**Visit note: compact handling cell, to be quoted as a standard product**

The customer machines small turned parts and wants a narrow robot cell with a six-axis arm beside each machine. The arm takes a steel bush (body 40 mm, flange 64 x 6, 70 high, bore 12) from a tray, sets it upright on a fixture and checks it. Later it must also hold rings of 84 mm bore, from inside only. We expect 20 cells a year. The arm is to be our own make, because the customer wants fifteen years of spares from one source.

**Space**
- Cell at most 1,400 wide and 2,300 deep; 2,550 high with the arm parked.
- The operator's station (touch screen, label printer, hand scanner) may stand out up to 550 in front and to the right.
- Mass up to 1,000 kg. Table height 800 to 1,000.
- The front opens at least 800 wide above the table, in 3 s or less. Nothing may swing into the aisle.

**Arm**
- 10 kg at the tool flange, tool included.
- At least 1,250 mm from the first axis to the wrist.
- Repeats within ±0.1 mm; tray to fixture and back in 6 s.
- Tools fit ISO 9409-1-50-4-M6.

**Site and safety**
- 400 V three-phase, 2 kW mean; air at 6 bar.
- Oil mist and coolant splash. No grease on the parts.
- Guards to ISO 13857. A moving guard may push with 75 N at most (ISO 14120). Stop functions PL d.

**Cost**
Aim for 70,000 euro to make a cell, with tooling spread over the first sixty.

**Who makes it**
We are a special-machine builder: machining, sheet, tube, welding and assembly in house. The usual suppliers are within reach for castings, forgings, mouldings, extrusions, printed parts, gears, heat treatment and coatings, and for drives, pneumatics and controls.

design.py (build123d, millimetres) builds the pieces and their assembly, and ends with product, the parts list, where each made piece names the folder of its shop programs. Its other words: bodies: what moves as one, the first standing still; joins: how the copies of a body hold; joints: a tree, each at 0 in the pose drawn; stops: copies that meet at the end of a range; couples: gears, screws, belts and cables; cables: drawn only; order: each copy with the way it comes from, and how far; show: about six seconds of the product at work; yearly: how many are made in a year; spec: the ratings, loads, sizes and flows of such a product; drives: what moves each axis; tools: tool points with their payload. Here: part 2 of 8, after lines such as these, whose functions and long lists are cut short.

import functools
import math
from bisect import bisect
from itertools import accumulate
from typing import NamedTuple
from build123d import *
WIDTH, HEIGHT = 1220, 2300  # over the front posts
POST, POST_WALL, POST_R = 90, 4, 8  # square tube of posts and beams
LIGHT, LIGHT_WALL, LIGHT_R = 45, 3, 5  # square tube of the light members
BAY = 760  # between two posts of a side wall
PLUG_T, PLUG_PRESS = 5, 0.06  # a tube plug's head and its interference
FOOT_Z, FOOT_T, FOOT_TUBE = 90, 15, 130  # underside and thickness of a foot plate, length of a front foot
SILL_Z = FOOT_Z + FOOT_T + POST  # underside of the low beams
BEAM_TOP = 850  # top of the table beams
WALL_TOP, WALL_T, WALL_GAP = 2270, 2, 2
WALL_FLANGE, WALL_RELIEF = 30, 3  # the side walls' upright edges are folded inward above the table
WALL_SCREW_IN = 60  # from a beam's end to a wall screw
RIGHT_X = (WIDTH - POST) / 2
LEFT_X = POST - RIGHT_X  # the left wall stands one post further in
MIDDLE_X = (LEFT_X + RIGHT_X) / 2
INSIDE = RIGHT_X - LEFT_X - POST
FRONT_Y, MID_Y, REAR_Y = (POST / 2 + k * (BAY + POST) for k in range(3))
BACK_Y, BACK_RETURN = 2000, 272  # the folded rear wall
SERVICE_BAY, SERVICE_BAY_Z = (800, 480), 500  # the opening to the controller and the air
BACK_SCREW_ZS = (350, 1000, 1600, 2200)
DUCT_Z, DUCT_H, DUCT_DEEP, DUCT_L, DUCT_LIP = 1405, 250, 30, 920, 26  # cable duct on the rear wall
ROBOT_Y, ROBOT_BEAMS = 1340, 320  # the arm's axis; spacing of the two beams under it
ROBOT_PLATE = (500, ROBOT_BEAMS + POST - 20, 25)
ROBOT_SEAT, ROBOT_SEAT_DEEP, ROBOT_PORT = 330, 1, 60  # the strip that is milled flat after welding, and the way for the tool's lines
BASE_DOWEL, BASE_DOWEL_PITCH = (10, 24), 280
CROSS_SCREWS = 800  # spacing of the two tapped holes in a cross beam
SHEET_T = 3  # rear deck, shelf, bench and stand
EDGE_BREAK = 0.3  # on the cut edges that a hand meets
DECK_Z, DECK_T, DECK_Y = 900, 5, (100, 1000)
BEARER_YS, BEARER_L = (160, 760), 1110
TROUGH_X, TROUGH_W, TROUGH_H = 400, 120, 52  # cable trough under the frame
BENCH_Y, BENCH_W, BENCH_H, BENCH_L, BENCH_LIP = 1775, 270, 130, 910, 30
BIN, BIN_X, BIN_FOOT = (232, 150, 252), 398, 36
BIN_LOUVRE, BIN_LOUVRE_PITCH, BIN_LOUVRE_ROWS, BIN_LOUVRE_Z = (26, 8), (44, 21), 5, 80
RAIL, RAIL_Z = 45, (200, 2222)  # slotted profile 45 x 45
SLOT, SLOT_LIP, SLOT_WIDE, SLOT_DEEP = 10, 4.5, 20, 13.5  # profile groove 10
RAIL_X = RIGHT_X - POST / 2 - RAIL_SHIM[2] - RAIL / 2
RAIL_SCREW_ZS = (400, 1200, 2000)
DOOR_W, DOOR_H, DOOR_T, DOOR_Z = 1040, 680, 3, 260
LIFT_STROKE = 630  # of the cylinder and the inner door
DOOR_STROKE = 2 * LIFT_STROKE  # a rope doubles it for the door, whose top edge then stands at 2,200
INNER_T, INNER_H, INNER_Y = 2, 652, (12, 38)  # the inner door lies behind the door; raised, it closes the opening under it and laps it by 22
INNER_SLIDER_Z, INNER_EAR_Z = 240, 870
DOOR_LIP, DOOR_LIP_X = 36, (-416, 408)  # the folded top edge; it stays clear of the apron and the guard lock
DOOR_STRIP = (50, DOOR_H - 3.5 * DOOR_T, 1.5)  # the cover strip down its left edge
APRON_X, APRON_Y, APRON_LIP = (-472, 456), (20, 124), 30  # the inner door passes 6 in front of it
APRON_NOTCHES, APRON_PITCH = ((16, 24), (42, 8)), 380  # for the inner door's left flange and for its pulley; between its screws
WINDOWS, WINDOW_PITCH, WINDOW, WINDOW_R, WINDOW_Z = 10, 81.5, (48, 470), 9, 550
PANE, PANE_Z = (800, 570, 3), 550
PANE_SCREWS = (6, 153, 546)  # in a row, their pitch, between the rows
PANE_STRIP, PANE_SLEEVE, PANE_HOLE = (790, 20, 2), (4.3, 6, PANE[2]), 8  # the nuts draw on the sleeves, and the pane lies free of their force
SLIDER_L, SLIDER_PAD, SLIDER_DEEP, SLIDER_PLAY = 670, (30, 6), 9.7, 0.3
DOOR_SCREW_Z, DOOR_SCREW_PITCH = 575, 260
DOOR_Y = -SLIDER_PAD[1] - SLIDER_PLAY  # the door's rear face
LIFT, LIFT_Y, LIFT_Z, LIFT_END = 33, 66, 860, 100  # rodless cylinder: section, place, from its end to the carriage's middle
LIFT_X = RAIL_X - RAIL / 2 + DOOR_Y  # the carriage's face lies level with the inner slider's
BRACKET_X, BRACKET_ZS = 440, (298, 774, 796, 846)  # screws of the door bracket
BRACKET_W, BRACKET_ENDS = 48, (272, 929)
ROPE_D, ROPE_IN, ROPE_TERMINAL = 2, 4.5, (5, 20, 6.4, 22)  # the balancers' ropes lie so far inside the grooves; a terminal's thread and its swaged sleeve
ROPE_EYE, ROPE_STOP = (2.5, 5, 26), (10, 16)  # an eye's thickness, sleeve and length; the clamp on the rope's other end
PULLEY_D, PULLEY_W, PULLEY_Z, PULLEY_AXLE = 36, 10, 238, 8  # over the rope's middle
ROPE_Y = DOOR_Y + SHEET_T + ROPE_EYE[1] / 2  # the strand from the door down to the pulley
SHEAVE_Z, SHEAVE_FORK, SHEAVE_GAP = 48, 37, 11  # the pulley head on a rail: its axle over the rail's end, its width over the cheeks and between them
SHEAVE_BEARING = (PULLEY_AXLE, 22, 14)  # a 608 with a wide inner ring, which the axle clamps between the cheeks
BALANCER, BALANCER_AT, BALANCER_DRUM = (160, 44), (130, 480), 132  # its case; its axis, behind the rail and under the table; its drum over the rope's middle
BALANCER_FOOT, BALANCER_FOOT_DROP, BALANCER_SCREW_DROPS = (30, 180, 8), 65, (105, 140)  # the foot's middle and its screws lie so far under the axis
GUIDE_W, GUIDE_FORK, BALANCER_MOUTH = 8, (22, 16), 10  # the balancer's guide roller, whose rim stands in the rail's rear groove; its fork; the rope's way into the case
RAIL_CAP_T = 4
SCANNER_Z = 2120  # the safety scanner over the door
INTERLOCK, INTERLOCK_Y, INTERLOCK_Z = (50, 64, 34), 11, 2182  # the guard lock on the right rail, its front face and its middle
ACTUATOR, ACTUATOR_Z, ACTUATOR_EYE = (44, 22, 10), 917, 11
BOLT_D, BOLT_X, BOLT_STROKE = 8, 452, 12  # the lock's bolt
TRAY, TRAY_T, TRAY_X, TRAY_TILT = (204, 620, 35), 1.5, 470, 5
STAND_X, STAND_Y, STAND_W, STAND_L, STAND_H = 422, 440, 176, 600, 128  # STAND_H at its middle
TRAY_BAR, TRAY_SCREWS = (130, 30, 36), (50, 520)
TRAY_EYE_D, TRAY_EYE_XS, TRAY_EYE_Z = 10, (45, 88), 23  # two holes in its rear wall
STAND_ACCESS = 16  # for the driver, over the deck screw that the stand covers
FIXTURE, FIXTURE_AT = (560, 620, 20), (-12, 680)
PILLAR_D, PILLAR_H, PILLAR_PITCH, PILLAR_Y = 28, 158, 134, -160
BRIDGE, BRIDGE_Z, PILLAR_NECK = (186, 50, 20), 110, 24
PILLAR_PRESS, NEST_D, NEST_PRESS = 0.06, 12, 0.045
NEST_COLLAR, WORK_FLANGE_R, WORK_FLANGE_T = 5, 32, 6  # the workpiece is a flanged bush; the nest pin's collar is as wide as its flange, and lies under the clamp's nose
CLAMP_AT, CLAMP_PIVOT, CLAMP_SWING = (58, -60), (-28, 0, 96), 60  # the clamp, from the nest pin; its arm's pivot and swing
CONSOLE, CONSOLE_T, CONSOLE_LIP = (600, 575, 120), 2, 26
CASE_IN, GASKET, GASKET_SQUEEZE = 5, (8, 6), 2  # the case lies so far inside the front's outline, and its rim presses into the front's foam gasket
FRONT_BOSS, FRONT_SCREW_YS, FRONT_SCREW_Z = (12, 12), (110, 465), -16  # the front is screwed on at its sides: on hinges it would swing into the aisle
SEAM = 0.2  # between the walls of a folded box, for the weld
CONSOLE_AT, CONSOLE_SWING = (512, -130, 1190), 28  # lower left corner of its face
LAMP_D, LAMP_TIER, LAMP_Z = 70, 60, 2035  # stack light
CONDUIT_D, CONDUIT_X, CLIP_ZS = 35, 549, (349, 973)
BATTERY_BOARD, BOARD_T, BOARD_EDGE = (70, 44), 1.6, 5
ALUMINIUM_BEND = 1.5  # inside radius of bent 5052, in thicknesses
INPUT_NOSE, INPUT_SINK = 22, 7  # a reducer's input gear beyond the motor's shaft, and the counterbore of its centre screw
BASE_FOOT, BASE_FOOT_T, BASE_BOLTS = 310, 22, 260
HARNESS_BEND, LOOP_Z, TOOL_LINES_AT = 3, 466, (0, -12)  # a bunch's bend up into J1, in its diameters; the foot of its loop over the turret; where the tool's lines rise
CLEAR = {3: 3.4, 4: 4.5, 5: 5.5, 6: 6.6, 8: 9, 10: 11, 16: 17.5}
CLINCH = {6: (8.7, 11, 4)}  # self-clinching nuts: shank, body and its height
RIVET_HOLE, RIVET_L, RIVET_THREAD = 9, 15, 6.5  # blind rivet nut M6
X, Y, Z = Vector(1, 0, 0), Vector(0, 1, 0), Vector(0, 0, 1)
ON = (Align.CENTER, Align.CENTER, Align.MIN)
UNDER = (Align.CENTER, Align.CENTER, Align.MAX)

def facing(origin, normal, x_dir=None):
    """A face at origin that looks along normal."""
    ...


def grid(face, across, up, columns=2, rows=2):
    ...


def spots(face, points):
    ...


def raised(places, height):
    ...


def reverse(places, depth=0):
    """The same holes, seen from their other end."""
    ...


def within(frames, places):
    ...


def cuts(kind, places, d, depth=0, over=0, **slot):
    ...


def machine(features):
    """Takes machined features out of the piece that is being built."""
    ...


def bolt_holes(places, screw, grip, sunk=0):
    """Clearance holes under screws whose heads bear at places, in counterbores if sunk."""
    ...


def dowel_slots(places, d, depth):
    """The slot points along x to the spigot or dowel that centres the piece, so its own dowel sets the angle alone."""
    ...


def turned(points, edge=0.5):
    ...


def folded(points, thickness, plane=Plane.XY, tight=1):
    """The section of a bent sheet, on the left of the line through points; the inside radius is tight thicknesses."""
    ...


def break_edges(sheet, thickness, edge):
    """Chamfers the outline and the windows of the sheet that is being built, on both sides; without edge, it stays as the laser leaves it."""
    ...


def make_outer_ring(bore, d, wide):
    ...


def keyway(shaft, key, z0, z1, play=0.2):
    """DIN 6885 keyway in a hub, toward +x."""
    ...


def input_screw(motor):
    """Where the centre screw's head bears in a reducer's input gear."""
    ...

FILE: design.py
def make_reducer_input(motor):
    """The reducer's input gear, in the motor's coordinates. It slides onto the keyed shaft (H7/h6), and a centre screw draws it to the shoulder."""
    r, end = motor.shaft / 2, -motor.shaft_l
    with BuildPart() as gear:
        turned([(0, end - INPUT_NOSE), (r + 6, end - INPUT_NOSE), (r + 6, -4), (r, -4), (r, end - 1), (0, end - 1)])
        keyway(motor.shaft, motor.key, end, 0)
        machine(bolt_holes(input_screw(motor), motor.key, INPUT_NOSE - INPUT_SINK, INPUT_SINK))
    return gear.part


def make_block(size, edge, holes=()):
    """A bought unit in a plain case that stands on z = 0."""
    with BuildPart() as block:
        Box(*size, align=ON)
        fillet(block.edges().filter_by(Axis.Z), edge)
        chamfer(block.edges().group_by(Axis.Z)[-1], edge / 3)
        machine(holes)
    return block.part


def board_screws(size, face=Location()):
    return grid(face, size[0] - 2 * BOARD_EDGE, size[1] - 2 * BOARD_EDGE)


def make_board(size):
    with BuildPart() as board:
        Box(*size, BOARD_T, align=ON)
        with Locations(board_screws(size)):
            Hole(1.6)
    return board.part


# ============================================================================ frame


def tube(size, length, holes=()):
    """Square or flat tube along z, from 0."""
    wall, radius = (POST_WALL, POST_R) if min(size) == POST else (LIGHT_WALL, LIGHT_R)
    with BuildPart() as member:
        with BuildSketch():
            RectangleRounded(*size, radius)
            RectangleRounded(size[0] - 2 * wall, size[1] - 2 * wall, radius - wall, mode=Mode.SUBTRACT)
        extrude(amount=length)
        machine(holes)
    return member.part


def on_side(normal, half, points):
    """Places on a tube's side, from (across, along)."""
    return [facing(normal * half + Z.cross(normal) * across + Z * along, normal) for across, along in points]


HEAVY, SLIM, FLAT = (POST, POST), (LIGHT, LIGHT), (POST, LIGHT)
POST_TOP = HEIGHT - PLUG_T
LEFT_POST, RIGHT_POST = Pos(-RIGHT_X, FRONT_Y, SILL_Z), Pos(RIGHT_X, FRONT_Y, SILL_Z)
MID_POSTS = [Pos(x, MID_Y, SILL_Z) for x in (LEFT_X, RIGHT_X)]
REAR_POSTS = [Pos(x, REAR_Y, FOOT_Z + FOOT_T) * Rot(0, 0, turn) for x, turn in ((LEFT_X, 0), (RIGHT_X, 180))]
FOOT_TUBES = [facing((x, PLUG_T, SILL_Z - POST / 2), Y) for x in (-RIGHT_X, RIGHT_X)]
FEET = [Pos(x, y) for x, y in ((-RIGHT_X, FRONT_Y + PLUG_T), (RIGHT_X, FRONT_Y + PLUG_T), (LEFT_X, REAR_Y), (RIGHT_X, REAR_Y))]
SIDES = [(x, way, y + POST / 2) for x, way in ((LEFT_X, -X), (RIGHT_X, X)) for y in (FRONT_Y, MID_Y)]
WALL_ZS = (SILL_Z + POST / 2, BEAM_TOP - POST / 2, WALL_TOP - LIGHT / 2)
SIDE_BEAMS = [facing((x, y, z), Y, way) for z in WALL_ZS[:2] for x, way, y in SIDES]
TOP_RAILS = [facing((x + way.X * (POST - LIGHT) / 2, y, WALL_ZS[2]), Y, way) for x, way, y in SIDES]
FRONT_BEAMS = [facing((POST / 2 - RIGHT_X, POST - LIGHT / 2, z), X, Z) for z in WALL_ZS[:2]]
UPRIGHT = Pos(LEFT_X - (POST - LIGHT) / 2, POST - LIGHT / 2, BEAM_TOP)
CROSS_YS = (ROBOT_Y - ROBOT_BEAMS / 2, ROBOT_Y + ROBOT_BEAMS / 2)
CROSS_BEAMS = [facing((LEFT_X + POST / 2, y, z), X, Z) for z, ys in ((WALL_ZS[0], CROSS_YS), (WALL_ZS[1], (*CROSS_YS, REAR_Y))) for y in ys]
BEARERS = [facing((MIDDLE_X - BEARER_L / 2, y, BEAM_TOP + LIGHT / 2), X, Z) for y in BEARER_YS]

RAIL_HOLES = [(0, z - SILL_Z) for z in RAIL_SCREW_ZS]
LEFT_POST_SCREWS = [Pos(0, RAIL / 2 - FRONT_Y) * place for place in on_side(X, POST / 2, RAIL_HOLES)]
RIGHT_POST_SCREWS = [Pos(0, RAIL / 2 - FRONT_Y) * place for place in on_side(-X, POST / 2, RAIL_HOLES)]
LIFT_L = LIFT_STROKE + 2 * LIFT_END
LIFT_SCREWS = on_side(-X, POST / 2, [(FRONT_Y - LIFT_Y, LIFT_Z - SILL_Z + z) for z in (15, LIFT_L - 15)])
HANGER_Z = CONSOLE_AT[2] + CONSOLE[1] / 2
HANGER_SCREWS = on_side(X, POST / 2, [(y, HANGER_Z - SILL_Z + z) for y in (-20, 20) for z in (-160, 160)])
CLIP_SCREWS = on_side(-Y, POST / 2, [(CONDUIT_X + 26 - RIGHT_X, z - SILL_Z) for z in CLIP_ZS])
LAMP_SCREWS = on_side(-Y, POST / 2, [(-12, LAMP_Z - SILL_Z - z) for z in (56, 76)])
GUARD_SCANNER_SCREWS = on_side(-X, POST / 2, [(-22, SCANNER_Z - SILL_Z + z) for z in (-12, 12)])
LEFT_POST_CUTS = cuts("seat", LEFT_POST_SCREWS, RIVET_HOLE, POST_WALL)  # every seat in a tube takes a rivet nut
RIGHT_POST_CUTS = (cuts("seat", RIGHT_POST_SCREWS + LIFT_SCREWS + HANGER_SCREWS, RIVET_HOLE, POST_WALL)
                   + cuts("thread", LAMP_SCREWS + GUARD_SCANNER_SCREWS + CLIP_SCREWS, 4, POST_WALL))
REAR_POST_CUTS = cuts("seat", on_side(X, POST / 2, [(0, z - FOOT_Z - FOOT_T) for z in BACK_SCREW_ZS]), RIVET_HOLE, POST_WALL)
WALL_HOLES = [(0, WALL_SCREW_IN), (0, BAY - WALL_SCREW_IN)]
SIDE_BEAM_CUTS = cuts("seat", on_side(X, POST / 2, WALL_HOLES), RIVET_HOLE, POST_WALL)
TOP_RAIL_CUTS = cuts("seat", on_side(X, LIGHT / 2, WALL_HOLES), RIVET_HOLE, LIGHT_WALL)
CROSS_BEAM_CUTS = cuts("seat", on_side(X, POST / 2, [(0, (INSIDE + way * CROSS_SCREWS) / 2) for way in (-1, 1)]), RIVET_HOLE, POST_WALL)
BEARER_CUTS = cuts("seat", on_side(X, LIGHT / 2, [(0, (BEARER_L + way * CROSS_SCREWS) / 2) for way in (-1, 1)]), RIVET_HOLE, LIGHT_WALL)
FOOT_TUBE_CUTS = cuts("drill", facing((0, POST / 2, FRONT_Y), Y), 20, POST_WALL)
FOOT_PLATE_CUTS = cuts("thread", Pos(0, 0, FOOT_T), 16, FOOT_T)


def make_left_post():
    return tube(HEAVY, POST_TOP - SILL_Z, LEFT_POST_CUTS)


def make_right_post():
    return tube(HEAVY, POST_TOP - SILL_Z, RIGHT_POST_CUTS)


def make_middle_post():
    return tube(HEAVY, POST_TOP - SILL_Z)


def make_rear_post():
    return tube(HEAVY, POST_TOP - FOOT_Z - FOOT_T, REAR_POST_CUTS)


def make_foot_tube():
    return tube(HEAVY, FOOT_TUBE, FOOT_TUBE_CUTS)


def make_side_beam():
    return tube(HEAVY, BAY, SIDE_BEAM_CUTS)


def make_cross_beam():
    return tube(HEAVY, INSIDE, CROSS_BEAM_CUTS)


def make_front_beam():
    return tube(FLAT, WIDTH - 2 * POST)


def make_top_rail():
    return tube(SLIM, BAY, TOP_RAIL_CUTS)


def make_upright():
    return tube(SLIM, WALL_TOP - BEAM_TOP)


def make_bearer():
    return tube(SLIM, BEARER_L, BEARER_CUTS)


def flat_plate(size, radius, holes=(), windows=(), edge=0):
    """A plate under z = 0, with round holes and rounded windows (x, y, wide, high, radius)."""
    with BuildPart() as plate:
        with BuildSketch():
            RectangleRounded(*size[:2], radius)
            for x, y, *window in windows:
                with Locations((x, y)):
                    RectangleRounded(*window, mode=Mode.SUBTRACT)
        extrude(amount=-size[2])
        break_edges(plate, size[2], edge)
        machine(holes)
    return plate.part


def make_foot_plate():
    with BuildPart() as plate:
        with BuildSketch():
            RectangleRounded(POST, POST, 4)
        extrude(amount=FOOT_T)
        machine(FOOT_PLATE_CUTS)
    return plate.part


def make_plug(size, wall, radius):
    """The ribs that take up the tube's tolerance are drawn as one plain wall"""
    with BuildPart() as plug:
        with BuildSketch():
            RectangleRounded(size, size, radius)
        extrude(amount=PLUG_T)
        chamfer(plug.edges().group_by(Axis.Z)[-1], 1.5)
        with BuildSketch():
            RectangleRounded(size - 2 * wall + PLUG_PRESS, size - 2 * wall + PLUG_PRESS, radius - wall)
            RectangleRounded(size - 2 * wall - 5, size - 2 * wall - 5, 1, mode=Mode.SUBTRACT)
        extrude(amount=-16)
    return plug.part


def make_foot_stud():
    """M16 stud and steel disc of a levelling foot."""
    with BuildPart() as stud:
        turned([(0, 7), (34, 7), (32, 11), (12, 19), (9, 24), (8, 24), (8, 120), (0, 120)])
    return stud.part


def make_foot_pad():
    with BuildPart() as pad:
        turned([(0, 0), (42, 0), (42, 8), (39, 11), (34, 11), (34, 7), (0, 7)])
    return pad.part


ROBOT_FACE = Pos(0, 0, -ROBOT_SEAT_DEEP)
ROBOT_PLATE_TIES = grid(Location(), ROBOT_PLATE[0] - 60, 180)  # hold it on the mill's table
BASE_DOWELS = grid(Location(), BASE_DOWEL_PITCH, 0, rows=1)
ROBOT_PLATE_JIG_CUTS = cuts("thread", grid(Location(), BASE_BOLTS, BASE_BOLTS), 16, ROBOT_PLATE[2]) + bolt_holes(ROBOT_PLATE_TIES, 6, ROBOT_PLATE[2])
ROBOT_PLATE_CUTS = (cuts("slot", Rot(0, 0, 90), ROBOT_SEAT, ROBOT_SEAT_DEEP, long=ROBOT_PLATE[1] + 2)
                    + cuts("ream", within(ROBOT_FACE * Rot(0, 0, 90), BASE_DOWELS), BASE_DOWEL[0], BASE_DOWEL[1] / 2, ROBOT_SEAT_DEEP))


def make_robot_plate():
    return flat_plate(ROBOT_PLATE, 10, cuts("drill", Rot(0, 0, -90) * Pos(*TOOL_LINES_AT), ROBOT_PORT, ROBOT_PLATE[2]) + ROBOT_PLATE_JIG_CUTS + ROBOT_PLATE_CUTS)


def make_trough(edge=EDGE_BREAK):
    with BuildPart() as trough:
        extrude(folded([(-TROUGH_W / 2, 0), (-TROUGH_W / 2, -TROUGH_H), (TROUGH_W / 2, -TROUGH_H), (TROUGH_W / 2, 0)], WALL_T, Plane.XZ), amount=CROSS_YS[0], dir=Y)
        break_edges(trough, WALL_T, edge)
    return trough.part


# ============================================================================ walls and decks

WALL_MID = (SILL_Z + WALL_TOP) / 2
SIDE_WALLS = [facing((x + way.X * (POST / 2 + WALL_T), y + BAY / 2, WALL_MID), way, way.X * Y) for x, way, y in SIDES]
SIDE_WALL_SCREWS = spots(Location(), [(way * (BAY / 2 - WALL_SCREW_IN), z - WALL_MID) for z in WALL_ZS for way in (-1, 1)])


def make_side_wall(edge=EDGE_BREAK):
    half, low, high = BAY / 2 - WALL_GAP, BEAM_TOP + 10 - WALL_MID, WALL_TOP - LIGHT - 10 - WALL_MID
    reliefs = [(side * half, (low + high) / 2, 8 * WALL_T, high - low + 2 * WALL_RELIEF, 1) for side in (-1, 1)]
    with BuildPart() as wall:
        add(flat_plate((2 * half, WALL_TOP - SILL_Z - 2 * WALL_GAP, WALL_T), 3, bolt_holes(SIDE_WALL_SCREWS, 6, WALL_T), reliefs))
        extrude(folded([(half, -WALL_FLANGE), (half, 0), (-half, 0), (-half, -WALL_FLANGE)], WALL_T, Plane.XZ.offset(-low)), amount=high - low, dir=Y)
        break_edges(wall, WALL_T, edge)
    return wall.part


REAR_WALL = Pos(MIDDLE_X, BACK_Y, 0)
REAR_WALL_SCREWS = [facing((-way.X * (INSIDE / 2 - WALL_T), REAR_Y - BACK_Y, z), way) for way in (X, -X) for z in BACK_SCREW_ZS]
DUCT_SCREWS = grid(facing((0, 0, DUCT_Z), -Y), DUCT_L - 80, DUCT_H + DUCT_LIP + 6)


def make_rear_wall(edge=EDGE_BREAK):
    with BuildPart() as wall:
        extrude(folded([(INSIDE / 2, -BACK_RETURN), (INSIDE / 2, WALL_T), (-INSIDE / 2, WALL_T), (-INSIDE / 2, -BACK_RETURN)], WALL_T, Plane.XY.offset(SILL_Z), 2), amount=HEIGHT - SILL_Z, dir=Z)
        with Locations((0, REAR_Y + POST / 2 + 4 - BACK_Y, WALL_ZS[1])):  # clears the rear cross beam
            Box(INSIDE + 2, POST, POST + 8, align=(Align.CENTER, Align.MAX, Align.CENTER), mode=Mode.SUBTRACT)
        with BuildSketch(Plane.XZ):
            with Locations((0, SERVICE_BAY_Z)):
                RectangleRounded(*SERVICE_BAY, 30)
        extrude(amount=-WALL_T, mode=Mode.SUBTRACT)
        break_edges(wall, WALL_T, edge)
        machine(bolt_holes(REAR_WALL_SCREWS, 6, WALL_T) + bolt_holes(DUCT_SCREWS, 5, WALL_T))
    return wall.part


def hat(wide, high, lip, thickness, length, holes):
    """A hat section along x that stands on its two lips at z = 0."""
    half = wide / 2
    with BuildPart() as channel:
        line = [(-half - lip, 0), (thickness - half, 0), (thickness - half, high - thickness), (half - thickness, high - thickness), (half - thickness, 0), (half + lip, 0)]
        extrude(folded(line, thickness, Plane.YZ.offset(-length / 2)), amount=length, dir=X)
        machine(holes)
    return channel.part


def make_rear_duct():
    return hat(DUCT_H, DUCT_DEEP, DUCT_LIP, WALL_T, DUCT_L, bolt_holes(grid(Pos(0, 0, WALL_T), DUCT_L - 80, DUCT_H + DUCT_LIP + 6), 5, WALL_T))


BENCH = Pos(MIDDLE_X, BENCH_Y, BEAM_TOP + SHEET_T)
BENCH_SCREWS = grid(Pos(0, 0, SHEET_T), CROSS_SCREWS - 100, BENCH_W + BENCH_LIP + 8)


def make_bench():
    return hat(BENCH_W, BENCH_H, BENCH_LIP, SHEET_T, BENCH_L, bolt_holes(BENCH_SCREWS, 6, SHEET_T))


REAR_DECK_Y = (DECK_Y[1] + BACK_Y) / 2
REAR_DECK = Pos(MIDDLE_X, REAR_DECK_Y, BEAM_TOP + SHEET_T)
REAR_DECK_SCREWS = spots(Location(), [(way * CROSS_SCREWS / 2, y - REAR_DECK_Y) for y in (*CROSS_YS, REAR_Y) for way in (-1, 1)])
REAR_DECK_CUTS = cuts("ream", within(Pos(0, BENCH_Y - REAR_DECK_Y, -SHEET_T), BENCH_SCREWS), CLINCH[6][0], SHEET_T)
DECK_PORT, DECK_PORT_SIZE = (-130, 1580), (130, 46, 20)  # the arm's cables come up here


def make_rear_deck():
    windows = [(0, ROBOT_Y - REAR_DECK_Y, ROBOT_PLATE[0] + 24, ROBOT_PLATE[1] + 24, 12), (DECK_PORT[0], DECK_PORT[1] - REAR_DECK_Y, *DECK_PORT_SIZE)]
    return flat_plate((INSIDE - 12, BACK_Y - DECK_Y[1] - 12, SHEET_T), 5, bolt_holes(REAR_DECK_SCREWS, 6, SHEET_T) + REAR_DECK_CUTS, windows)


def make_edge_trim():
    """The rubber profile round the rear deck's cable port."""
    wide, long, radius = DECK_PORT_SIZE
    with BuildPart() as trim:
        with BuildSketch(Plane.XY.offset(2)):
            RectangleRounded(wide + 6, long + 6, radius + 3)
            RectangleRounded(wide - 4, long - 4, radius - 2, mode=Mode.SUBTRACT)
        extrude(amount=-SHEET_T - 4)
        add(flat_plate((2 * wide, 2 * long, SHEET_T), 1, windows=[(0, 0, *DECK_PORT_SIZE)]), mode=Mode.SUBTRACT)
    return trim.part


SHELF = Pos(MIDDLE_X, ROBOT_Y, SILL_Z + POST + SHEET_T)
SHELF_SCREWS = grid(Location(), CROSS_SCREWS, ROBOT_BEAMS)
CABINET, CABINET_AT = (470, 322, 400), Pos(-40, 0)  # the robot's controller
CABINET_SCREWS = grid(Location(), CABINET[0] + 30, 180)
VALVES_AT, DUMP_AT, REGULATOR_AT = AIR_UNITS = [Pos(330, y) for y in (-70, 15, 100)]
AIR_SCREWS = grid(Location(), 110, 0, rows=1)
SHELF_CUTS = cuts("ream", within(CABINET_AT, CABINET_SCREWS) + within(AIR_UNITS, AIR_SCREWS), CLINCH[6][0], SHEET_T)


def make_shelf(edge=EDGE_BREAK):
    return flat_plate((INSIDE - 60, ROBOT_BEAMS + POST, SHEET_T), 5, bolt_holes(SHELF_SCREWS, 6, SHEET_T) + SHELF_CUTS, edge=edge)


def make_controller():
    with BuildPart() as cabinet:
        add(make_block(CABINET, 6))
        add(make_block((CABINET[0] + 56, 220, 3), 3, bolt_holes(raised(CABINET_SCREWS, 3), 6, 3)))
        with Locations(facing((0, CABINET[1] / 2, CABINET[2] / 2), Y, -X)):  # its front looks to the service opening
            with Locations((-130, 40)):  # fan, mains inlet, main switch and operator's panel
                Cylinder(62, 8, align=ON)
            with Locations((170, -60)):
                Cylinder(31, 50, align=ON)
            with Locations((170, 120)):
                Cylinder(32, 30, align=ON)
            with Locations((30, 120)):
                Box(170, 70, 6, align=ON)
    return cabinet.part


def make_air_unit(size):
    with BuildPart() as unit:
        add(make_block(size, 4))
        add(make_block((130, 30, 3), 3, bolt_holes(raised(AIR_SCREWS, 3), 6, 3)))
    return unit.part


DECK = Pos(MIDDLE_X, sum(DECK_Y) / 2, DECK_Z)
DECK_SCREWS = spots(Location(), [(way * CROSS_SCREWS / 2, y - sum(DECK_Y) / 2) for y in BEARER_YS for way in (-1, 1)])
FIXTURE_FACE = Pos(*FIXTURE_AT, DECK_Z + FIXTURE[2])
FIXTURE_SCREWS, PILLARS = grid(Location(), 390, 380), grid(Pos(0, PILLAR_Y), PILLAR_PITCH, 0, rows=1)
FIXTURE_DOWELS, FIXTURE_DOWEL_L = grid(Location(), 390, 0, rows=1), 14
FIXTURE_SEAT = DECK.inverse() * FIXTURE_FACE * Pos(0, 0, -FIXTURE[2])
APRON = Pos(0, 0, DECK_Z + SHEET_T)
APRON_SCREWS = grid(Pos(MIDDLE_X, APRON_Y[1] - 12), APRON_PITCH, 0, 3, 1)
ROPE_HOLE = Pos(BRACKET_X, ROPE_Y + PULLEY_D)
DECK_CUTS = (cuts("ream", within(FIXTURE_SEAT, FIXTURE_SCREWS), CLINCH[6][0], DECK_T) + cuts("ream", within(FIXTURE_SEAT, FIXTURE_DOWELS), 6, DECK_T)
             + cuts("thread", within(DECK.inverse() * APRON, raised(APRON_SCREWS, -SHEET_T)), 5, DECK_T))
AIR_PORTS = [(-242, -190), (150, -120)]  # in the fixture plate and the deck


def make_deck():
    ports = within(FIXTURE_SEAT, spots(Location(), AIR_PORTS) + PILLARS)  # for the hoses and the pillars' screws
    return flat_plate((INSIDE - 12, DECK_Y[1] - DECK_Y[0], DECK_T), 5, bolt_holes(DECK_SCREWS, 6, DECK_T) + DECK_CUTS + cuts("drill", ports, 30, DECK_T))


def make_apron():
    """Reaches forward from the deck, closes the way up between the raised door and the table, and holds the fixed end of the door's rope."""
    (x0, x1), (front, back) = APRON_X, APRON_Y
    with BuildPart() as apron:
        extrude(folded([(back, 0), (front, 0), (front, -APRON_LIP)], SHEET_T, Plane.YZ.offset(x0)), amount=x1 - x0, dir=X)
        for x, side, (wide, deep) in zip(APRON_X, (Align.MIN, Align.MAX), APRON_NOTCHES):
            with Locations((x, front, 0)):
                Box(wide, deep, APRON_LIP, align=(side, Align.MIN, Align.MAX), mode=Mode.SUBTRACT)
        machine(bolt_holes(APRON_SCREWS, 5, SHEET_T) + cuts("drill", ROPE_HOLE, 2 * ROPE_D, SHEET_T))
    return apron.part


# ============================================================================ fixture, tray and bin

CENTRE_PIN = Pos(0, PILLAR_Y)
CLAMP_UNIT = CENTRE_PIN * Pos(*CLAMP_AT) * Rot(0, 0, math.degrees(math.atan2(CLAMP_AT[1], CLAMP_AT[0])))  # its arm swings toward the nest pin, along -x
CLAMP_HINGE = facing(CLAMP_PIVOT, -Y)
CLAMP_UNIT_SCREWS = grid(Location(), 110, 36)
FIXTURE_CUTS = (cuts("thread", within(CLAMP_UNIT, CLAMP_UNIT_SCREWS), 6, FIXTURE[2]) + bolt_holes(PILLARS, 8, FIXTURE[2]) + bolt_holes(FIXTURE_SCREWS, 6, FIXTURE[2])
                + cuts("ream", FIXTURE_DOWELS[0], 6.02, FIXTURE[2]))
FIXTURE_SLOT = dowel_slots(reverse(FIXTURE_DOWELS[1:], FIXTURE[2]), 6, FIXTURE_DOWEL_L - DECK_T + 1)


def make_fixture_plate(edge=EDGE_BREAK):
    return flat_plate(FIXTURE, 10, FIXTURE_CUTS + FIXTURE_SLOT + cuts("drill", spots(Location(), AIR_PORTS), 30, FIXTURE[2]), edge=edge)


PILLAR = [(0, 0), (PILLAR_D / 2, 0), (PILLAR_D / 2, BRIDGE_Z), ((PILLAR_NECK + PILLAR_PRESS) / 2, BRIDGE_Z), ((PILLAR_NECK + PILLAR_PRESS) / 2, BRIDGE_Z + BRIDGE[2]), (PILLAR_NECK / 2 - 0.5, BRIDGE_Z + BRIDGE[2] + 1),
          (PILLAR_NECK / 2 - 0.5, PILLAR_H - 10), (5, PILLAR_H), (0, PILLAR_H)]
PILLAR_CUTS = cuts("tap", Rot(180, 0, 0), 8, 18)
NEST_PIN = [(0, -BRIDGE[2]), ((NEST_D + NEST_PRESS) / 2, -BRIDGE[2]), ((NEST_D + NEST_PRESS) / 2, 0), (WORK_FLANGE_R, 0), (WORK_FLANGE_R, NEST_COLLAR), (6, NEST_COLLAR), (6, 12), (4, 15), (0, 15)]
BRIDGE_CUTS = cuts("ream", grid(Location(), PILLAR_PITCH, 0, rows=1), PILLAR_NECK, BRIDGE[2]) + cuts("ream", Location(), NEST_D, BRIDGE[2])


def make_pillar():
    """Carries the bridge."""
    with BuildPart() as pillar:
        turned(PILLAR)
        machine(PILLAR_CUTS)
    return pillar.part


def make_nest_pin():
    with BuildPart() as pin:
        turned(NEST_PIN)
    return pin.part


def make_bridge():
    return flat_plate(BRIDGE, 8, BRIDGE_CUTS)


def make_clamp_unit():
    """The pneumatic clamp in front of the bridge; its piston and toggle are inside."""
    with BuildPart() as unit:
        add(make_block((130, 56, 6), 6, bolt_holes(raised(CLAMP_UNIT_SCREWS, 6), 6, 6)))
        with BuildSketch(Plane.XZ.offset(-24)) as side:
            Polygon((-44, 5), (46, 5), (46, 58), (26, 104), (-26, 104), (-26, 62), (-44, 56), align=None)
            fillet(side.vertices().filter_by(lambda v: v.Y > 6), 6)
        extrude(amount=48)
        with Locations(facing((-20, -24, 30), -Y)):
            Cylinder(20, 16, align=ON)
        with Locations(facing((-30, 0, 78), Vector(-0.6, 0, -0.8), Y)):
            Box(14, 10, 60, align=ON)
        with Locations(CLAMP_HINGE):
            Cylinder(9, 24)
            with Locations((-14, -10)):
                Box(64, 30, 10.2, align=(Align.MIN, Align.MIN, Align.CENTER), mode=Mode.SUBTRACT)
            Cylinder(4, 24)
    return unit.part

def make_clamp_arm():
    """As it stands when shut, about its pivot: the nose presses the workpiece's flange onto the nest pin's collar."""
    nose, low = WORK_FLANGE_R - 10 - math.hypot(*CLAMP_AT) - CLAMP_PIVOT[0], BRIDGE_Z + BRIDGE[2] + NEST_COLLAR + WORK_FLANGE_T - CLAMP_PIVOT[2]
    with BuildPart() as arm:
        with BuildSketch():
            Polygon((7, 0), (7, low + 8), (-1, low + 16), (nose, low + 12), (nose, low), (nose + 8, low), (nose + 8, low + 3), (-7, low + 3), (-7, 0), align=None)
            Circle(8)
            Circle(4.03, mode=Mode.SUBTRACT)
        extrude(amount=5, both=True)
    return arm.part


STAND = Pos(STAND_X, STAND_Y, DECK_Z + STAND_H) * Rot(TRAY_TILT, 0, 0)  # on its sloping top
TRAY_BARS = grid(Pos(20, 0), 0, TRAY_SCREWS[1], columns=1)
BAR_SCREWS = grid(Pos(10, 0), TRAY_SCREWS[0], 0, rows=1)
STAND_CUTS = cuts("ream", within(TRAY_BARS, BAR_SCREWS), CLINCH[6][0], SHEET_T)
ACCESS_AT = Pos(MIDDLE_X + CROSS_SCREWS / 2 - STAND_X, (BEARER_YS[0] - STAND_Y) / math.cos(math.radians(TRAY_TILT)))
TRAY_FACE = STAND * Pos(TRAY_X - STAND_X, 0, TRAY_BAR[2])


def make_tray_stand():
    """A channel on a slope; a flap closes its front, with an open seam at each corner."""
    half, front = STAND_W / 2, -STAND_L / 2 - 2 * SHEET_T
    flap = math.floor((STAND_H + front * math.sin(math.radians(TRAY_TILT))) / math.cos(math.radians(TRAY_TILT)))
    with BuildPart() as stand:
        extrude(folded([(half, -2 * STAND_H), (half, 0), (-half, 0), (-half, -2 * STAND_H)], SHEET_T, Plane.XZ.offset(STAND_L / 2)), amount=STAND_L, dir=Y)
        split(bisect_by=Plane(Rot(-TRAY_TILT, 0, 0) * Pos(0, 0, -STAND_H)), keep=Keep.TOP)
        extrude(folded([(front + 20, 0), (front, 0), (front, -flap)], SHEET_T, Plane.YZ), amount=half - 3 * SHEET_T, both=True)
        machine(STAND_CUTS + cuts("drill", ACCESS_AT, STAND_ACCESS, SHEET_T))
    return stand.part


TRAY_BAR_CUTS = bolt_holes(raised(BAR_SCREWS, TRAY_BAR[2]), 6, TRAY_BAR[2])


def make_tray_bar():
    with BuildPart() as bar:
        Box(*TRAY_BAR, align=ON)
        machine(TRAY_BAR_CUTS)
    return bar.part


def pan(size, thickness, holes=(), windows=(), edge=0):
    """A box folded from one blank; its floor lies on z = 0. The walls meet edge to edge, and the corners are welded tight and ground; the beads are left out"""
    wide, long, high = size
    with BuildPart() as box:
        for a, b, plane in ((wide, long, Plane.XZ), (long, wide, Plane.YZ)):
            extrude(folded([(-a / 2, high), (-a / 2, 0), (a / 2, 0), (a / 2, high)], thickness, plane), amount=b / 2 - 3 * thickness, both=True)
            with BuildSketch(plane):
                with Locations(grid(Pos(0, 2 * thickness), a - thickness, 0, rows=1)):
                    Rectangle(thickness, high - 2 * thickness, align=(Align.CENTER, Align.MIN))
            extrude(amount=b / 2 - thickness - SEAM, both=True)
        if edge:
            chamfer(box.edges().group_by(Axis.Z)[-1].filter_by(lambda rim: rim.length > high), edge)
        for x, y, *window in windows:
            with BuildSketch():
                with Locations((x, y)):
                    RectangleRounded(*window)
            extrude(amount=thickness, mode=Mode.SUBTRACT)
        machine(holes)
    return box.part


TRAY_HOLES = within(Pos(STAND_X - TRAY_X, 0, TRAY_T), within(TRAY_BARS, BAR_SCREWS))


def make_tray():
    eyes = [facing((x, TRAY[1] / 2, TRAY_EYE_Z), Y) for x in TRAY_EYE_XS]
    return pan(TRAY, TRAY_T, bolt_holes(TRAY_HOLES, 6, TRAY_T) + cuts("drill", eyes, TRAY_EYE_D, TRAY_T))


def make_bin():
    with BuildPart() as box:
        with Locations((0, 0, BIN_FOOT)):
            add(make_block(BIN, 6))
            with Locations((0, 0, 3)):
                Box(BIN[0] - 8, BIN[1] - 8, BIN[2], align=ON, mode=Mode.SUBTRACT)
        for row in range(BIN_LOUVRE_ROWS):
            with BuildSketch(facing((0, -BIN[1] / 2, BIN_FOOT + BIN_LOUVRE_Z + row * BIN_LOUVRE_PITCH[1]), -Y)):
                with GridLocations(BIN_LOUVRE_PITCH[0], 0, 5 - row % 2, 1):
                    SlotOverall(*BIN_LOUVRE)
            extrude(amount=2.5, taper=45)
        with BuildSketch(Plane.XY.offset(BIN_FOOT + BIN[2] - 2)):  # the rim
            RectangleRounded(BIN[0] + 4, BIN[1] + 4, 8)
            Rectangle(BIN[0] - 6, BIN[1] - 6, mode=Mode.SUBTRACT)
        extrude(amount=-8)
    return box.part


def make_bin_feet():
    with BuildPart() as feet:
        with Locations((0, 0, BIN_FOOT)):
            Box(BIN[0] - 24, BIN[1] - 24, 10, align=UNDER)
        with GridLocations(BIN[0] - 60, BIN[1] - 60, 2, 2):
            Cylinder(13, BIN_FOOT - 5, align=ON)
    return feet.part


# ============================================================================ door

RAILS = [Pos(way * RAIL_X, RAIL / 2, RAIL_Z[0]) * Rot(0, 0, 90 + 90 * way) for way in (-1, 1)]  # +x looks into the opening
RAIL_L = RAIL_Z[1] - RAIL_Z[0]
RAIL_HEADS = on_side(X, RAIL / 2 - SLOT_DEEP, [(0, z - RAIL_Z[0]) for z in RAIL_SCREW_ZS])
RAIL_CUTS = cuts("sink", RAIL_HEADS, 11.5, over=SLOT_DEEP) + cuts("drill", RAIL_HEADS, CLEAR[6], RAIL - SLOT_DEEP) + cuts("tap", [Pos(0, 0, RAIL_L), Rot(180, 0, 0)], 8, 18)


def rail_section():
    half = RAIL / 2
    with BuildSketch() as profile:
        RectangleRounded(RAIL, RAIL, 3)
        with PolarLocations(0, 4):
            Polygon((half + 1, SLOT / 2), (half - SLOT_LIP, SLOT / 2), (half - SLOT_LIP, SLOT_WIDE / 2), (half - SLOT_DEEP + 4, SLOT_WIDE / 2), (half - SLOT_DEEP, SLOT_WIDE / 2 - 4),
                    (half - SLOT_DEEP, 4 - SLOT_WIDE / 2), (half - SLOT_DEEP + 4, -SLOT_WIDE / 2), (half - SLOT_LIP, -SLOT_WIDE / 2), (half - SLOT_LIP, -SLOT / 2), (half + 1, -SLOT / 2),
                    align=None, mode=Mode.SUBTRACT)
        Circle(3.4, mode=Mode.SUBTRACT)
        with GridLocations(32, 32, 2, 2):
            RectangleRounded(7, 7, 1.5, mode=Mode.SUBTRACT)
    return profile.sketch


def make_door_rail():
    with BuildPart() as rail:
        extrude(rail_section(), amount=RAIL_L)
        machine(RAIL_CUTS)
    return rail.part


def make_rail_cap():
    """Closes the rail's lower end and carries the door's buffer."""
    return flat_plate((RAIL, RAIL, RAIL_CAP_T), 3, bolt_holes(Location(), 8, RAIL_CAP_T))


def slider_section():
    """A tee that runs in a profile groove 10; y = 0 is the rail's face."""
    neck, wing, back = SLOT / 2 - SLIDER_PLAY, SLOT_WIDE / 2 - 2, SLIDER_DEEP
    side = [(SLIDER_PAD[0] / 2, DOOR_Y), (SLIDER_PAD[0] / 2, -SLIDER_PLAY), (neck, -SLIDER_PLAY), (neck, SLOT_LIP + SLIDER_PLAY), (wing, SLOT_LIP + SLIDER_PLAY), (wing, back - 2), (wing - 2, back)]
    with BuildSketch() as profile:
        Polygon(*side, *[(-x, y) for x, y in side[::-1]], align=None)
    return profile.sketch


SLIDER_SCREWS = grid(facing((0, DOOR_Y, DOOR_SCREW_Z - DOOR_Z), -Y), 0, DOOR_SCREW_PITCH, 1, 3)
ROPE_SEAT = Pos(0, ROPE_IN, SLIDER_L)
SLIDER_CUTS = cuts("thread", SLIDER_SCREWS, 6, SLIDER_DEEP - DOOR_Y) + cuts("tap", ROPE_SEAT, ROPE_TERMINAL[0], ROPE_TERMINAL[1] + 2)
SLIDERS = [Pos(way * RAIL_X, 0, DOOR_Z) for way in (-1, 1)]
INNER_SLIDERS = [rail * Pos(RAIL / 2, 0, INNER_SLIDER_Z - RAIL_Z[0]) * Rot(0, 0, 90) for rail in RAILS]
ROPE_SEATS = within(SLIDERS, [ROPE_SEAT])
TOP_BUFFERS = [slider * Pos(0, 0, SLIDER_L + DOOR_STROKE) * Rot(0, 180, 0) for slider in SLIDERS]


def make_slider():
    with BuildPart() as slider:
        extrude(slider_section(), amount=SLIDER_L)
        machine(SLIDER_CUTS)
    return slider.part


def make_door_buffer(high, bore=0):
    """A rubber block, a little wider than the groove, that a slider meets at z = 0; the upper ones are bored for the rope and its terminal."""
    with BuildPart() as buffer:
        with Locations((0, SLOT_DEEP, 0)):
            Box(SLOT + 0.4, SLOT_DEEP + 5, high, align=(Align.CENTER, Align.MAX, Align.MAX))
        with Locations((0, SLOT_LIP, 0)):
            Box(SLOT_WIDE, 4, high, align=(Align.CENTER, Align.MIN, Align.MAX))
        if bore:
            machine(cuts("drill", Pos(0, ROPE_IN), bore, high))
    return buffer.part


def make_rope_terminal():
    """Swaged onto a balancer's rope, and screwed into the slider's top up to its shoulder."""
    thread, deep, sleeve, long = ROPE_TERMINAL
    with BuildPart() as terminal:
        turned([(0, -deep), (thread / 2, -deep), (thread / 2, 0), (sleeve / 2, 0), (sleeve / 2, long), (0, long)], 0.4)
    return terminal.part


def make_rope_eye():
    """Swaged onto the door's rope, which leaves toward +y; it lies under the bracket's lowest nut."""
    thick, sleeve, long = ROPE_EYE
    with BuildPart() as eye:
        Cylinder(6, thick, align=ON)
        Box(sleeve - 1, long / 2, thick, align=(Align.CENTER, Align.MIN, Align.MIN))
        with Locations(facing((0, long, sleeve / 2), Y)):
            Cylinder(sleeve / 2, long - 8, align=UNDER)
        Hole(2.65)
    return eye.part


SHEAVES = [facing((way * RAIL_X, RAIL / 2, RAIL_Z[1] + SHEAVE_Z), X) for way in (-1, 1)]  # x to the rear, y up
SHEAVE_SCREW = facing((SHEAVE_FORK / 2, 0, SHEAVE_Z), X)
SHEAVE_CHEEK = (SHEAVE_FORK - SHEAVE_BEARING[2]) / 2
SHEAVE_THREAD = cuts("thread", SHEAVE_SCREW * Pos(0, 0, SHEAVE_CHEEK - SHEAVE_FORK), PULLEY_AXLE, SHEAVE_CHEEK)


def make_pulley_head():
    """For the end of a profile 45: its sheave leads a balancer's rope from the rear groove into the front one."""
    with BuildPart() as head:
        add(make_block((RAIL, RAIL, 34), 3))
        add(make_block((SHEAVE_FORK, RAIL, 64), 4))
        with Locations((0, 0, 8)):
            Box(SHEAVE_GAP, RAIL, 60, align=ON, mode=Mode.SUBTRACT)
            Box(SHEAVE_BEARING[2], SHEAVE_BEARING[2], 60, align=ON, mode=Mode.SUBTRACT)
        with GridLocations(0, RAIL, 1, 2):
            Box(2 * ROPE_D, 2 * (ROPE_IN + ROPE_D), 8, align=ON, mode=Mode.SUBTRACT)
        machine(bolt_holes([Pos(0, 0, 8)], 8, 8) + bolt_holes([SHEAVE_SCREW], PULLEY_AXLE, SHEAVE_CHEEK) + SHEAVE_THREAD)
    return head.part


def make_sheave():
    """With its bearing's outer ring."""
    bore, d, _ = SHEAVE_BEARING
    with BuildPart() as sheave:
        add(make_pulley())
        Hole(d / 2 - 1)
        with Locations((0, 0, -PULLEY_W / 2)):
            add(make_outer_ring(bore, d, PULLEY_W))
    return sheave.part


BALANCERS = [Pos(way * RAIL_X, *BALANCER_AT) for way in (-1, 1)]
BALANCER_SEAT = facing((0, RAIL - BALANCER_AT[0], 0), Y)  # the rail's rear face; y is down
BALANCER_SCREWS = spots(BALANCER_SEAT, [(0, drop) for drop in BALANCER_SCREW_DROPS])
GUIDE = facing((0, RAIL - ROPE_IN + PULLEY_D / 2 - BALANCER_AT[0], (BALANCER_DRUM + PULLEY_D) / 2), X)  # x to the rear, y up
BALANCER_ROPE = facing((0, 0, BALANCER_DRUM / 2), -Y)  # where the rope leaves the drum


def make_balancer_case():
    """A rope balancer with a fall catch, on a foot for a profile 45; its drum and spiral spring are left out"""
    (d, wide), (long, fork) = BALANCER, GUIDE_FORK
    with BuildPart() as case:
        Cylinder(d / 2, wide, rotation=(0, 90, 0))
        fillet(case.edges().filter_by(GeomType.CIRCLE), 4)
        with Locations(BALANCER_SEAT * Pos(0, BALANCER_FOOT_DROP, BALANCER_FOOT[2])):
            add(flat_plate(BALANCER_FOOT, 3))
        with Locations(GUIDE):
            with Locations((0, long / 2)):
                Box(long, GUIDE.position.Z, fork, align=(Align.CENTER, Align.MAX, Align.CENTER))
            Cylinder(PULLEY_D / 2 + 2.5, GUIDE_W + 0.4, mode=Mode.SUBTRACT)
            Cylinder(PULLEY_AXLE / 2, fork + 2)
        machine(bolt_holes(raised(BALANCER_SCREWS, BALANCER_FOOT[2]), 5, BALANCER_FOOT[2]) + cuts("sink", BALANCER_ROPE, BALANCER_MOUTH, over=0.35 * d))
    return case.part


DOOR = facing((0, DOOR_Y - DOOR_T, 0), -Y)  # its front face; y is the height
PANE_HOLES = grid(Pos(0, PANE_Z), PANE_SCREWS[1], PANE_SCREWS[2], PANE_SCREWS[0], 2)
DOOR_SCREWS = grid(Pos(0, DOOR_SCREW_Z), 2 * RAIL_X, DOOR_SCREW_PITCH, 2, 3)
STRIP_AT = Pos((DOOR_STRIP[0] - DOOR_W) / 2, DOOR_Z + DOOR_STRIP[1] / 2, DOOR_STRIP[2])
STRIP_SCREWS = raised([screw for screw in DOOR_SCREWS if screw.position.X < 0], DOOR_STRIP[2])
BRACKET_HOLES = spots(Location(), [(BRACKET_X, z) for z in BRACKET_ZS])
ACTUATOR_AT = Pos(BRACKET_X, ACTUATOR_Z, -DOOR_T - SHEET_T)  # on the bracket's back
ACTUATOR_SCREWS = spots(Location(), [(-15, 0), (-3, 0)])
ACTUATOR_HOLES = cuts("thread", ACTUATOR_SCREWS, 4, ACTUATOR[2])
BRACKET_CUTS = cuts("countersink", within(ACTUATOR_AT, raised(ACTUATOR_SCREWS, SHEET_T)), 4, SHEET_T)
BRACKET_NUTS = reverse(within(DOOR, BRACKET_HOLES), DOOR_T + SHEET_T)


def make_door(edge=EDGE_BREAK):
    top = DOOR_Z + DOOR_H
    with BuildPart() as door:
        with BuildSketch():
            with Locations((0, DOOR_Z)):
                Rectangle(DOOR_W, DOOR_STRIP[1], align=(Align.CENTER, Align.MIN))
            with Locations(grid(Pos(0, WINDOW_Z), WINDOW_PITCH, 0, WINDOWS, 1)):
                RectangleRounded(*WINDOW, WINDOW_R, mode=Mode.SUBTRACT)
        extrude(amount=-DOOR_T)
        extrude(folded([(top, -DOOR_LIP), (top, 0), (top - 20, 0)], DOOR_T, Plane.YZ.offset(DOOR_LIP_X[0]), ALUMINIUM_BEND), amount=DOOR_LIP_X[1] - DOOR_LIP_X[0], dir=X)
        break_edges(door, DOOR_T, edge)
        machine(bolt_holes(DOOR_SCREWS, 6, DOOR_T) + bolt_holes(PANE_HOLES, 4, DOOR_T) + bolt_holes(BRACKET_HOLES, 5, DOOR_T))
    return door.part


PANE_CUTS = cuts("drill", within(Pos(0, -PANE_Z), PANE_HOLES), PANE_HOLE, PANE[2])
PANE_STRIPS = grid(DOOR * Pos(0, PANE_Z, -DOOR_T - PANE[2]), 0, PANE_SCREWS[2], columns=1)


def make_door_strip(edge=EDGE_BREAK):
    return flat_plate(DOOR_STRIP, 2, bolt_holes(within(STRIP_AT.inverse(), STRIP_SCREWS), 6, DOOR_STRIP[2]), edge=edge)


def make_pane_strip():
    return flat_plate(PANE_STRIP, 3, bolt_holes(grid(Location(), PANE_SCREWS[1], 0, PANE_SCREWS[0], 1), 4, PANE_STRIP[2]))


def make_pane():
    return flat_plate(PANE, 5, PANE_CUTS)


CARRIAGE = facing((LIFT_X, LIFT_Y, LIFT_Z + LIFT_END), -X, Z)
CARRIAGE_SCREWS = grid(Location(), 56, 0, rows=1)
CARRIAGE_HOLES = cuts("tap", CARRIAGE_SCREWS, 5, 11)


def make_door_bracket():
    """The strip down the door's back: the rope pulls at its foot, and its head carries the lock's actuator."""
    with BuildPart() as bracket:
        with BuildSketch(Plane.XY.offset(-DOOR_T)):
            with Locations((BRACKET_X, BRACKET_ENDS[0])):
                RectangleRounded(BRACKET_W, BRACKET_ENDS[1] - BRACKET_ENDS[0], 4, align=(Align.CENTER, Align.MIN))
        extrude(amount=-SHEET_T)
        machine(bolt_holes(raised(BRACKET_HOLES, -DOOR_T), 5, SHEET_T) + BRACKET_CUTS)
    return bracket.part


def make_door_actuator():
    """A coded tag in a steel block, with an eye for the lock's bolt."""
    return flat_plate(ACTUATOR, 3, ACTUATOR_HOLES + cuts("drill", Pos(BOLT_X - BRACKET_X, 0), ACTUATOR_EYE, ACTUATOR[2]))


PULLEY = facing((BRACKET_X, ROPE_Y + PULLEY_D / 2, PULLEY_Z), X)  # x to the rear, y up
PULLEY_PLATE, PULLEY_PLATE_AT = (34, 26, 5), PULLEY.inverse() * facing((BRACKET_X, INNER_Y[0] + INNER_T, DOOR_Z + 15), -Y)
PULLEY_SCREWS = grid(PULLEY_PLATE_AT, 22, 0, rows=1)
PULLEY_HOLES = cuts("thread", PULLEY_SCREWS, 5, PULLEY_PLATE[2])
INNER_SCREWS = raised(within(INNER_SLIDERS, SLIDER_SCREWS), INNER_T)
INNER_DOOR_CUTS = bolt_holes(INNER_SCREWS, 6, INNER_T)


def make_inner_door(edge=EDGE_BREAK):
    """Its flanges lie on the sliders in the rails' inner grooves; an ear on the right one reaches over the front beam to the cylinder's carriage."""
    (front, back), top, high = INNER_Y, DOOR_Z + INNER_H, CARRIAGE.position.Z + 42
    with BuildPart() as leaf:
        extrude(folded([(-LIFT_X, back), (-LIFT_X, front), (LIFT_X, front), (LIFT_X, back)], INNER_T, Plane.XY.offset(DOOR_Z), ALUMINIUM_BEND), amount=INNER_H, dir=Z)
        with BuildSketch(Plane.YZ.offset(LIFT_X)):
            Polygon((front + 10, INNER_EAR_Z), (back, INNER_EAR_Z), (LIFT_Y + 16, top), (LIFT_Y + 16, high), (LIFT_Y - 16, high), (front + 10, top), align=None)
        extrude(amount=-INNER_T)
        break_edges(leaf, INNER_T, edge)
        machine(INNER_DOOR_CUTS + bolt_holes(raised(within(PULLEY, PULLEY_SCREWS) + within(CARRIAGE, CARRIAGE_SCREWS), INNER_T), 5, INNER_T))
    return leaf.part


def make_pulley(wide=PULLEY_W):
    r, half = PULLEY_D / 2, wide / 2
    with BuildPart() as wheel:
        turned([(PULLEY_AXLE / 2 + 0.03, -half), (r + 2, -half), (r + 2, -ROPE_D), (r - ROPE_D / 2, -ROPE_D / 2), (r - ROPE_D / 2, ROPE_D / 2), (r + 2, ROPE_D), (r + 2, half),
                (PULLEY_AXLE / 2 + 0.03, half)], 0.4)
    return wheel.part


def make_pulley_holder():
    """A fork under a plate; its bottom keeps a slack rope in the groove."""
    r, fork = PULLEY_D / 2 + 2.5, PULLEY_W + 6
    with BuildPart() as holder:
        with Locations(PULLEY_PLATE_AT):
            add(flat_plate(PULLEY_PLATE, 3))
        Box(16, 2 * r + 3, fork)
        with Locations((PULLEY_PLATE_AT.position.X, 0)):
            Box(PULLEY_PLATE[2], PULLEY_PLATE_AT.position.Y, fork, align=(Align.MIN, Align.MIN, Align.CENTER))
        Cylinder(r, PULLEY_W + 0.4, mode=Mode.SUBTRACT)
        Cylinder(PULLEY_AXLE / 2, fork + 2)
        machine(PULLEY_HOLES)
    return holder.part


LIFT_FACE = facing((RIGHT_X - POST / 2, LIFT_Y, LIFT_Z), -X, Z)  # x up the cylinder


def make_lift_barrel():
    """A rodless air cylinder; the piston's lug comes out through the slot."""
    with BuildPart() as barrel:
        with Locations((LIFT_L / 2, 0)):
            Box(LIFT_L, LIFT, LIFT, align=ON)
            chamfer(barrel.edges().filter_by(Axis.X), 2)
            with Locations((0, 0, LIFT / 2)):
                Cylinder(12.5, LIFT_STROKE + 120, rotation=(0, 90, 0), mode=Mode.SUBTRACT)
                Box(LIFT_STROKE + 90, 6.2, LIFT, align=ON, mode=Mode.SUBTRACT)
        machine(bolt_holes(spots(Pos(0, 0, LIFT), [(15, 0), (LIFT_L - 15, 0)]), 6, LIFT))
    return barrel.part


def make_lift_carriage():
    high = LIFT_FACE.position.X - LIFT - LIFT_X
    with BuildPart() as carriage:
        Box(110, 30, high - 0.1, align=UNDER)
        with Locations((0, 0, -high - LIFT / 2)):
            Cylinder(12.45, 120, rotation=(0, 90, 0))
            Box(80, 6, LIFT / 2 + 2, align=ON)
        machine(CARRIAGE_HOLES)
    return carriage.part


GUARD_SCANNER, GUARD_SCANNER_AT = (26, 38, 62), facing((RIGHT_X - POST / 2, FRONT_Y + 22, SCANNER_Z), -X)
GUARD_SCANNER_HEADS = grid(Pos(0, 0, GUARD_SCANNER[2]), 0, 24, columns=1)
INTERLOCK_AT = facing((RAIL_X - RAIL / 2, INTERLOCK_Y + INTERLOCK[0] / 2, INTERLOCK_Z), -X)
INTERLOCK_SCREWS = grid(Pos(RAIL / 2 - INTERLOCK_AT.position.Y, 0), 0, 48, columns=1)
INTERLOCK_HEADS = raised(INTERLOCK_SCREWS, INTERLOCK[2] - 5)
HAMMER_NUTS = [screw * Pos(0, 0, -SLOT_LIP) * Rot(0, 0, 90) for screw in within(INTERLOCK_AT, INTERLOCK_SCREWS) + within(BALANCERS, BALANCER_SCREWS)]
BOLT = facing((BOLT_X, INTERLOCK_Y, ACTUATOR_Z + DOOR_STROKE), -Y)
BOLT_L, BOLT_COLLAR = 34, (12, 4)


def make_guard_scanner():
    """Its fan of beams covers the whole opening, just behind the door; its lead is plugged in below."""
    with BuildPart() as scanner:
        add(make_block(GUARD_SCANNER, 3, bolt_holes(GUARD_SCANNER_HEADS, 4, GUARD_SCANNER[2])))
        with Locations(facing((0, GUARD_SCANNER[1] / 2, 48), Y)):
            Cylinder(7, 24, align=ON)
    return scanner.part


def make_door_switch():
    """The guard lock. It reads the actuator of the raised door and shoots its bolt into it; the coil and the spring are left out"""
    bolt, (collar, thick) = INTERLOCK_AT.inverse() * BOLT, BOLT_COLLAR
    room = cuts("drill", bolt, BOLT_D + 0.1, BOLT_L) + cuts("pocket", bolt * Pos(0, 0, BOLT_STROKE + thick - BOLT_L), collar + 0.4, BOLT_STROKE + thick)
    return make_block(INTERLOCK, 3, bolt_holes(INTERLOCK_HEADS, 5, INTERLOCK[2], 5) + room)


def make_lock_bolt():
    collar, thick = BOLT_COLLAR
    with BuildPart() as bolt:
        turned([(0, -BOLT_L), (collar / 2, -BOLT_L), (collar / 2, thick - BOLT_L), (BOLT_D / 2, thick - BOLT_L), (BOLT_D / 2, -2), (BOLT_D / 2 - 1, 0), (0, 0)], 0)
    return bolt.part


# ============================================================================ console, in the coordinates of its face: x right, y up, z toward the operator

FACE = Pos(*CONSOLE_AT) * Rot(0, 0, -CONSOLE_SWING) * facing((0, 0, 0), -Y)
CONSOLE_MID = Pos(CONSOLE[0] / 2, CONSOLE[1] / 2)
FRONT = CONSOLE_MID * Rot(0, 180, 0)  # the front's floor is the face
CASE_SIZE = (CONSOLE[0] - 2 * CASE_IN, CONSOLE[1] - 2 * CASE_IN, CONSOLE[2] - CONSOLE_T - GASKET[1] + GASKET_SQUEEZE)
CASE = CONSOLE_MID * Pos(0, 0, -CONSOLE[2])
CASE_FLOOR = Pos(0, 0, CONSOLE_T - CONSOLE[2])
CASE_TOP, CASE_BOTTOM = facing((0, CONSOLE[1] - CASE_IN, 0), Y), facing((0, CASE_IN, 0), -Y)
CASE_LEFT, CASE_RIGHT = facing((CASE_IN, 0, 0), -X), facing((CONSOLE[0] - CASE_IN, 0, 0), X)
FRONT_SCREWS = [facing((x, y, FRONT_SCREW_Z), way) for x, way in ((0, -X), (CONSOLE[0], X)) for y in FRONT_SCREW_YS]
FRONT_BOSSES = raised(FRONT_SCREWS, -CONSOLE_T)
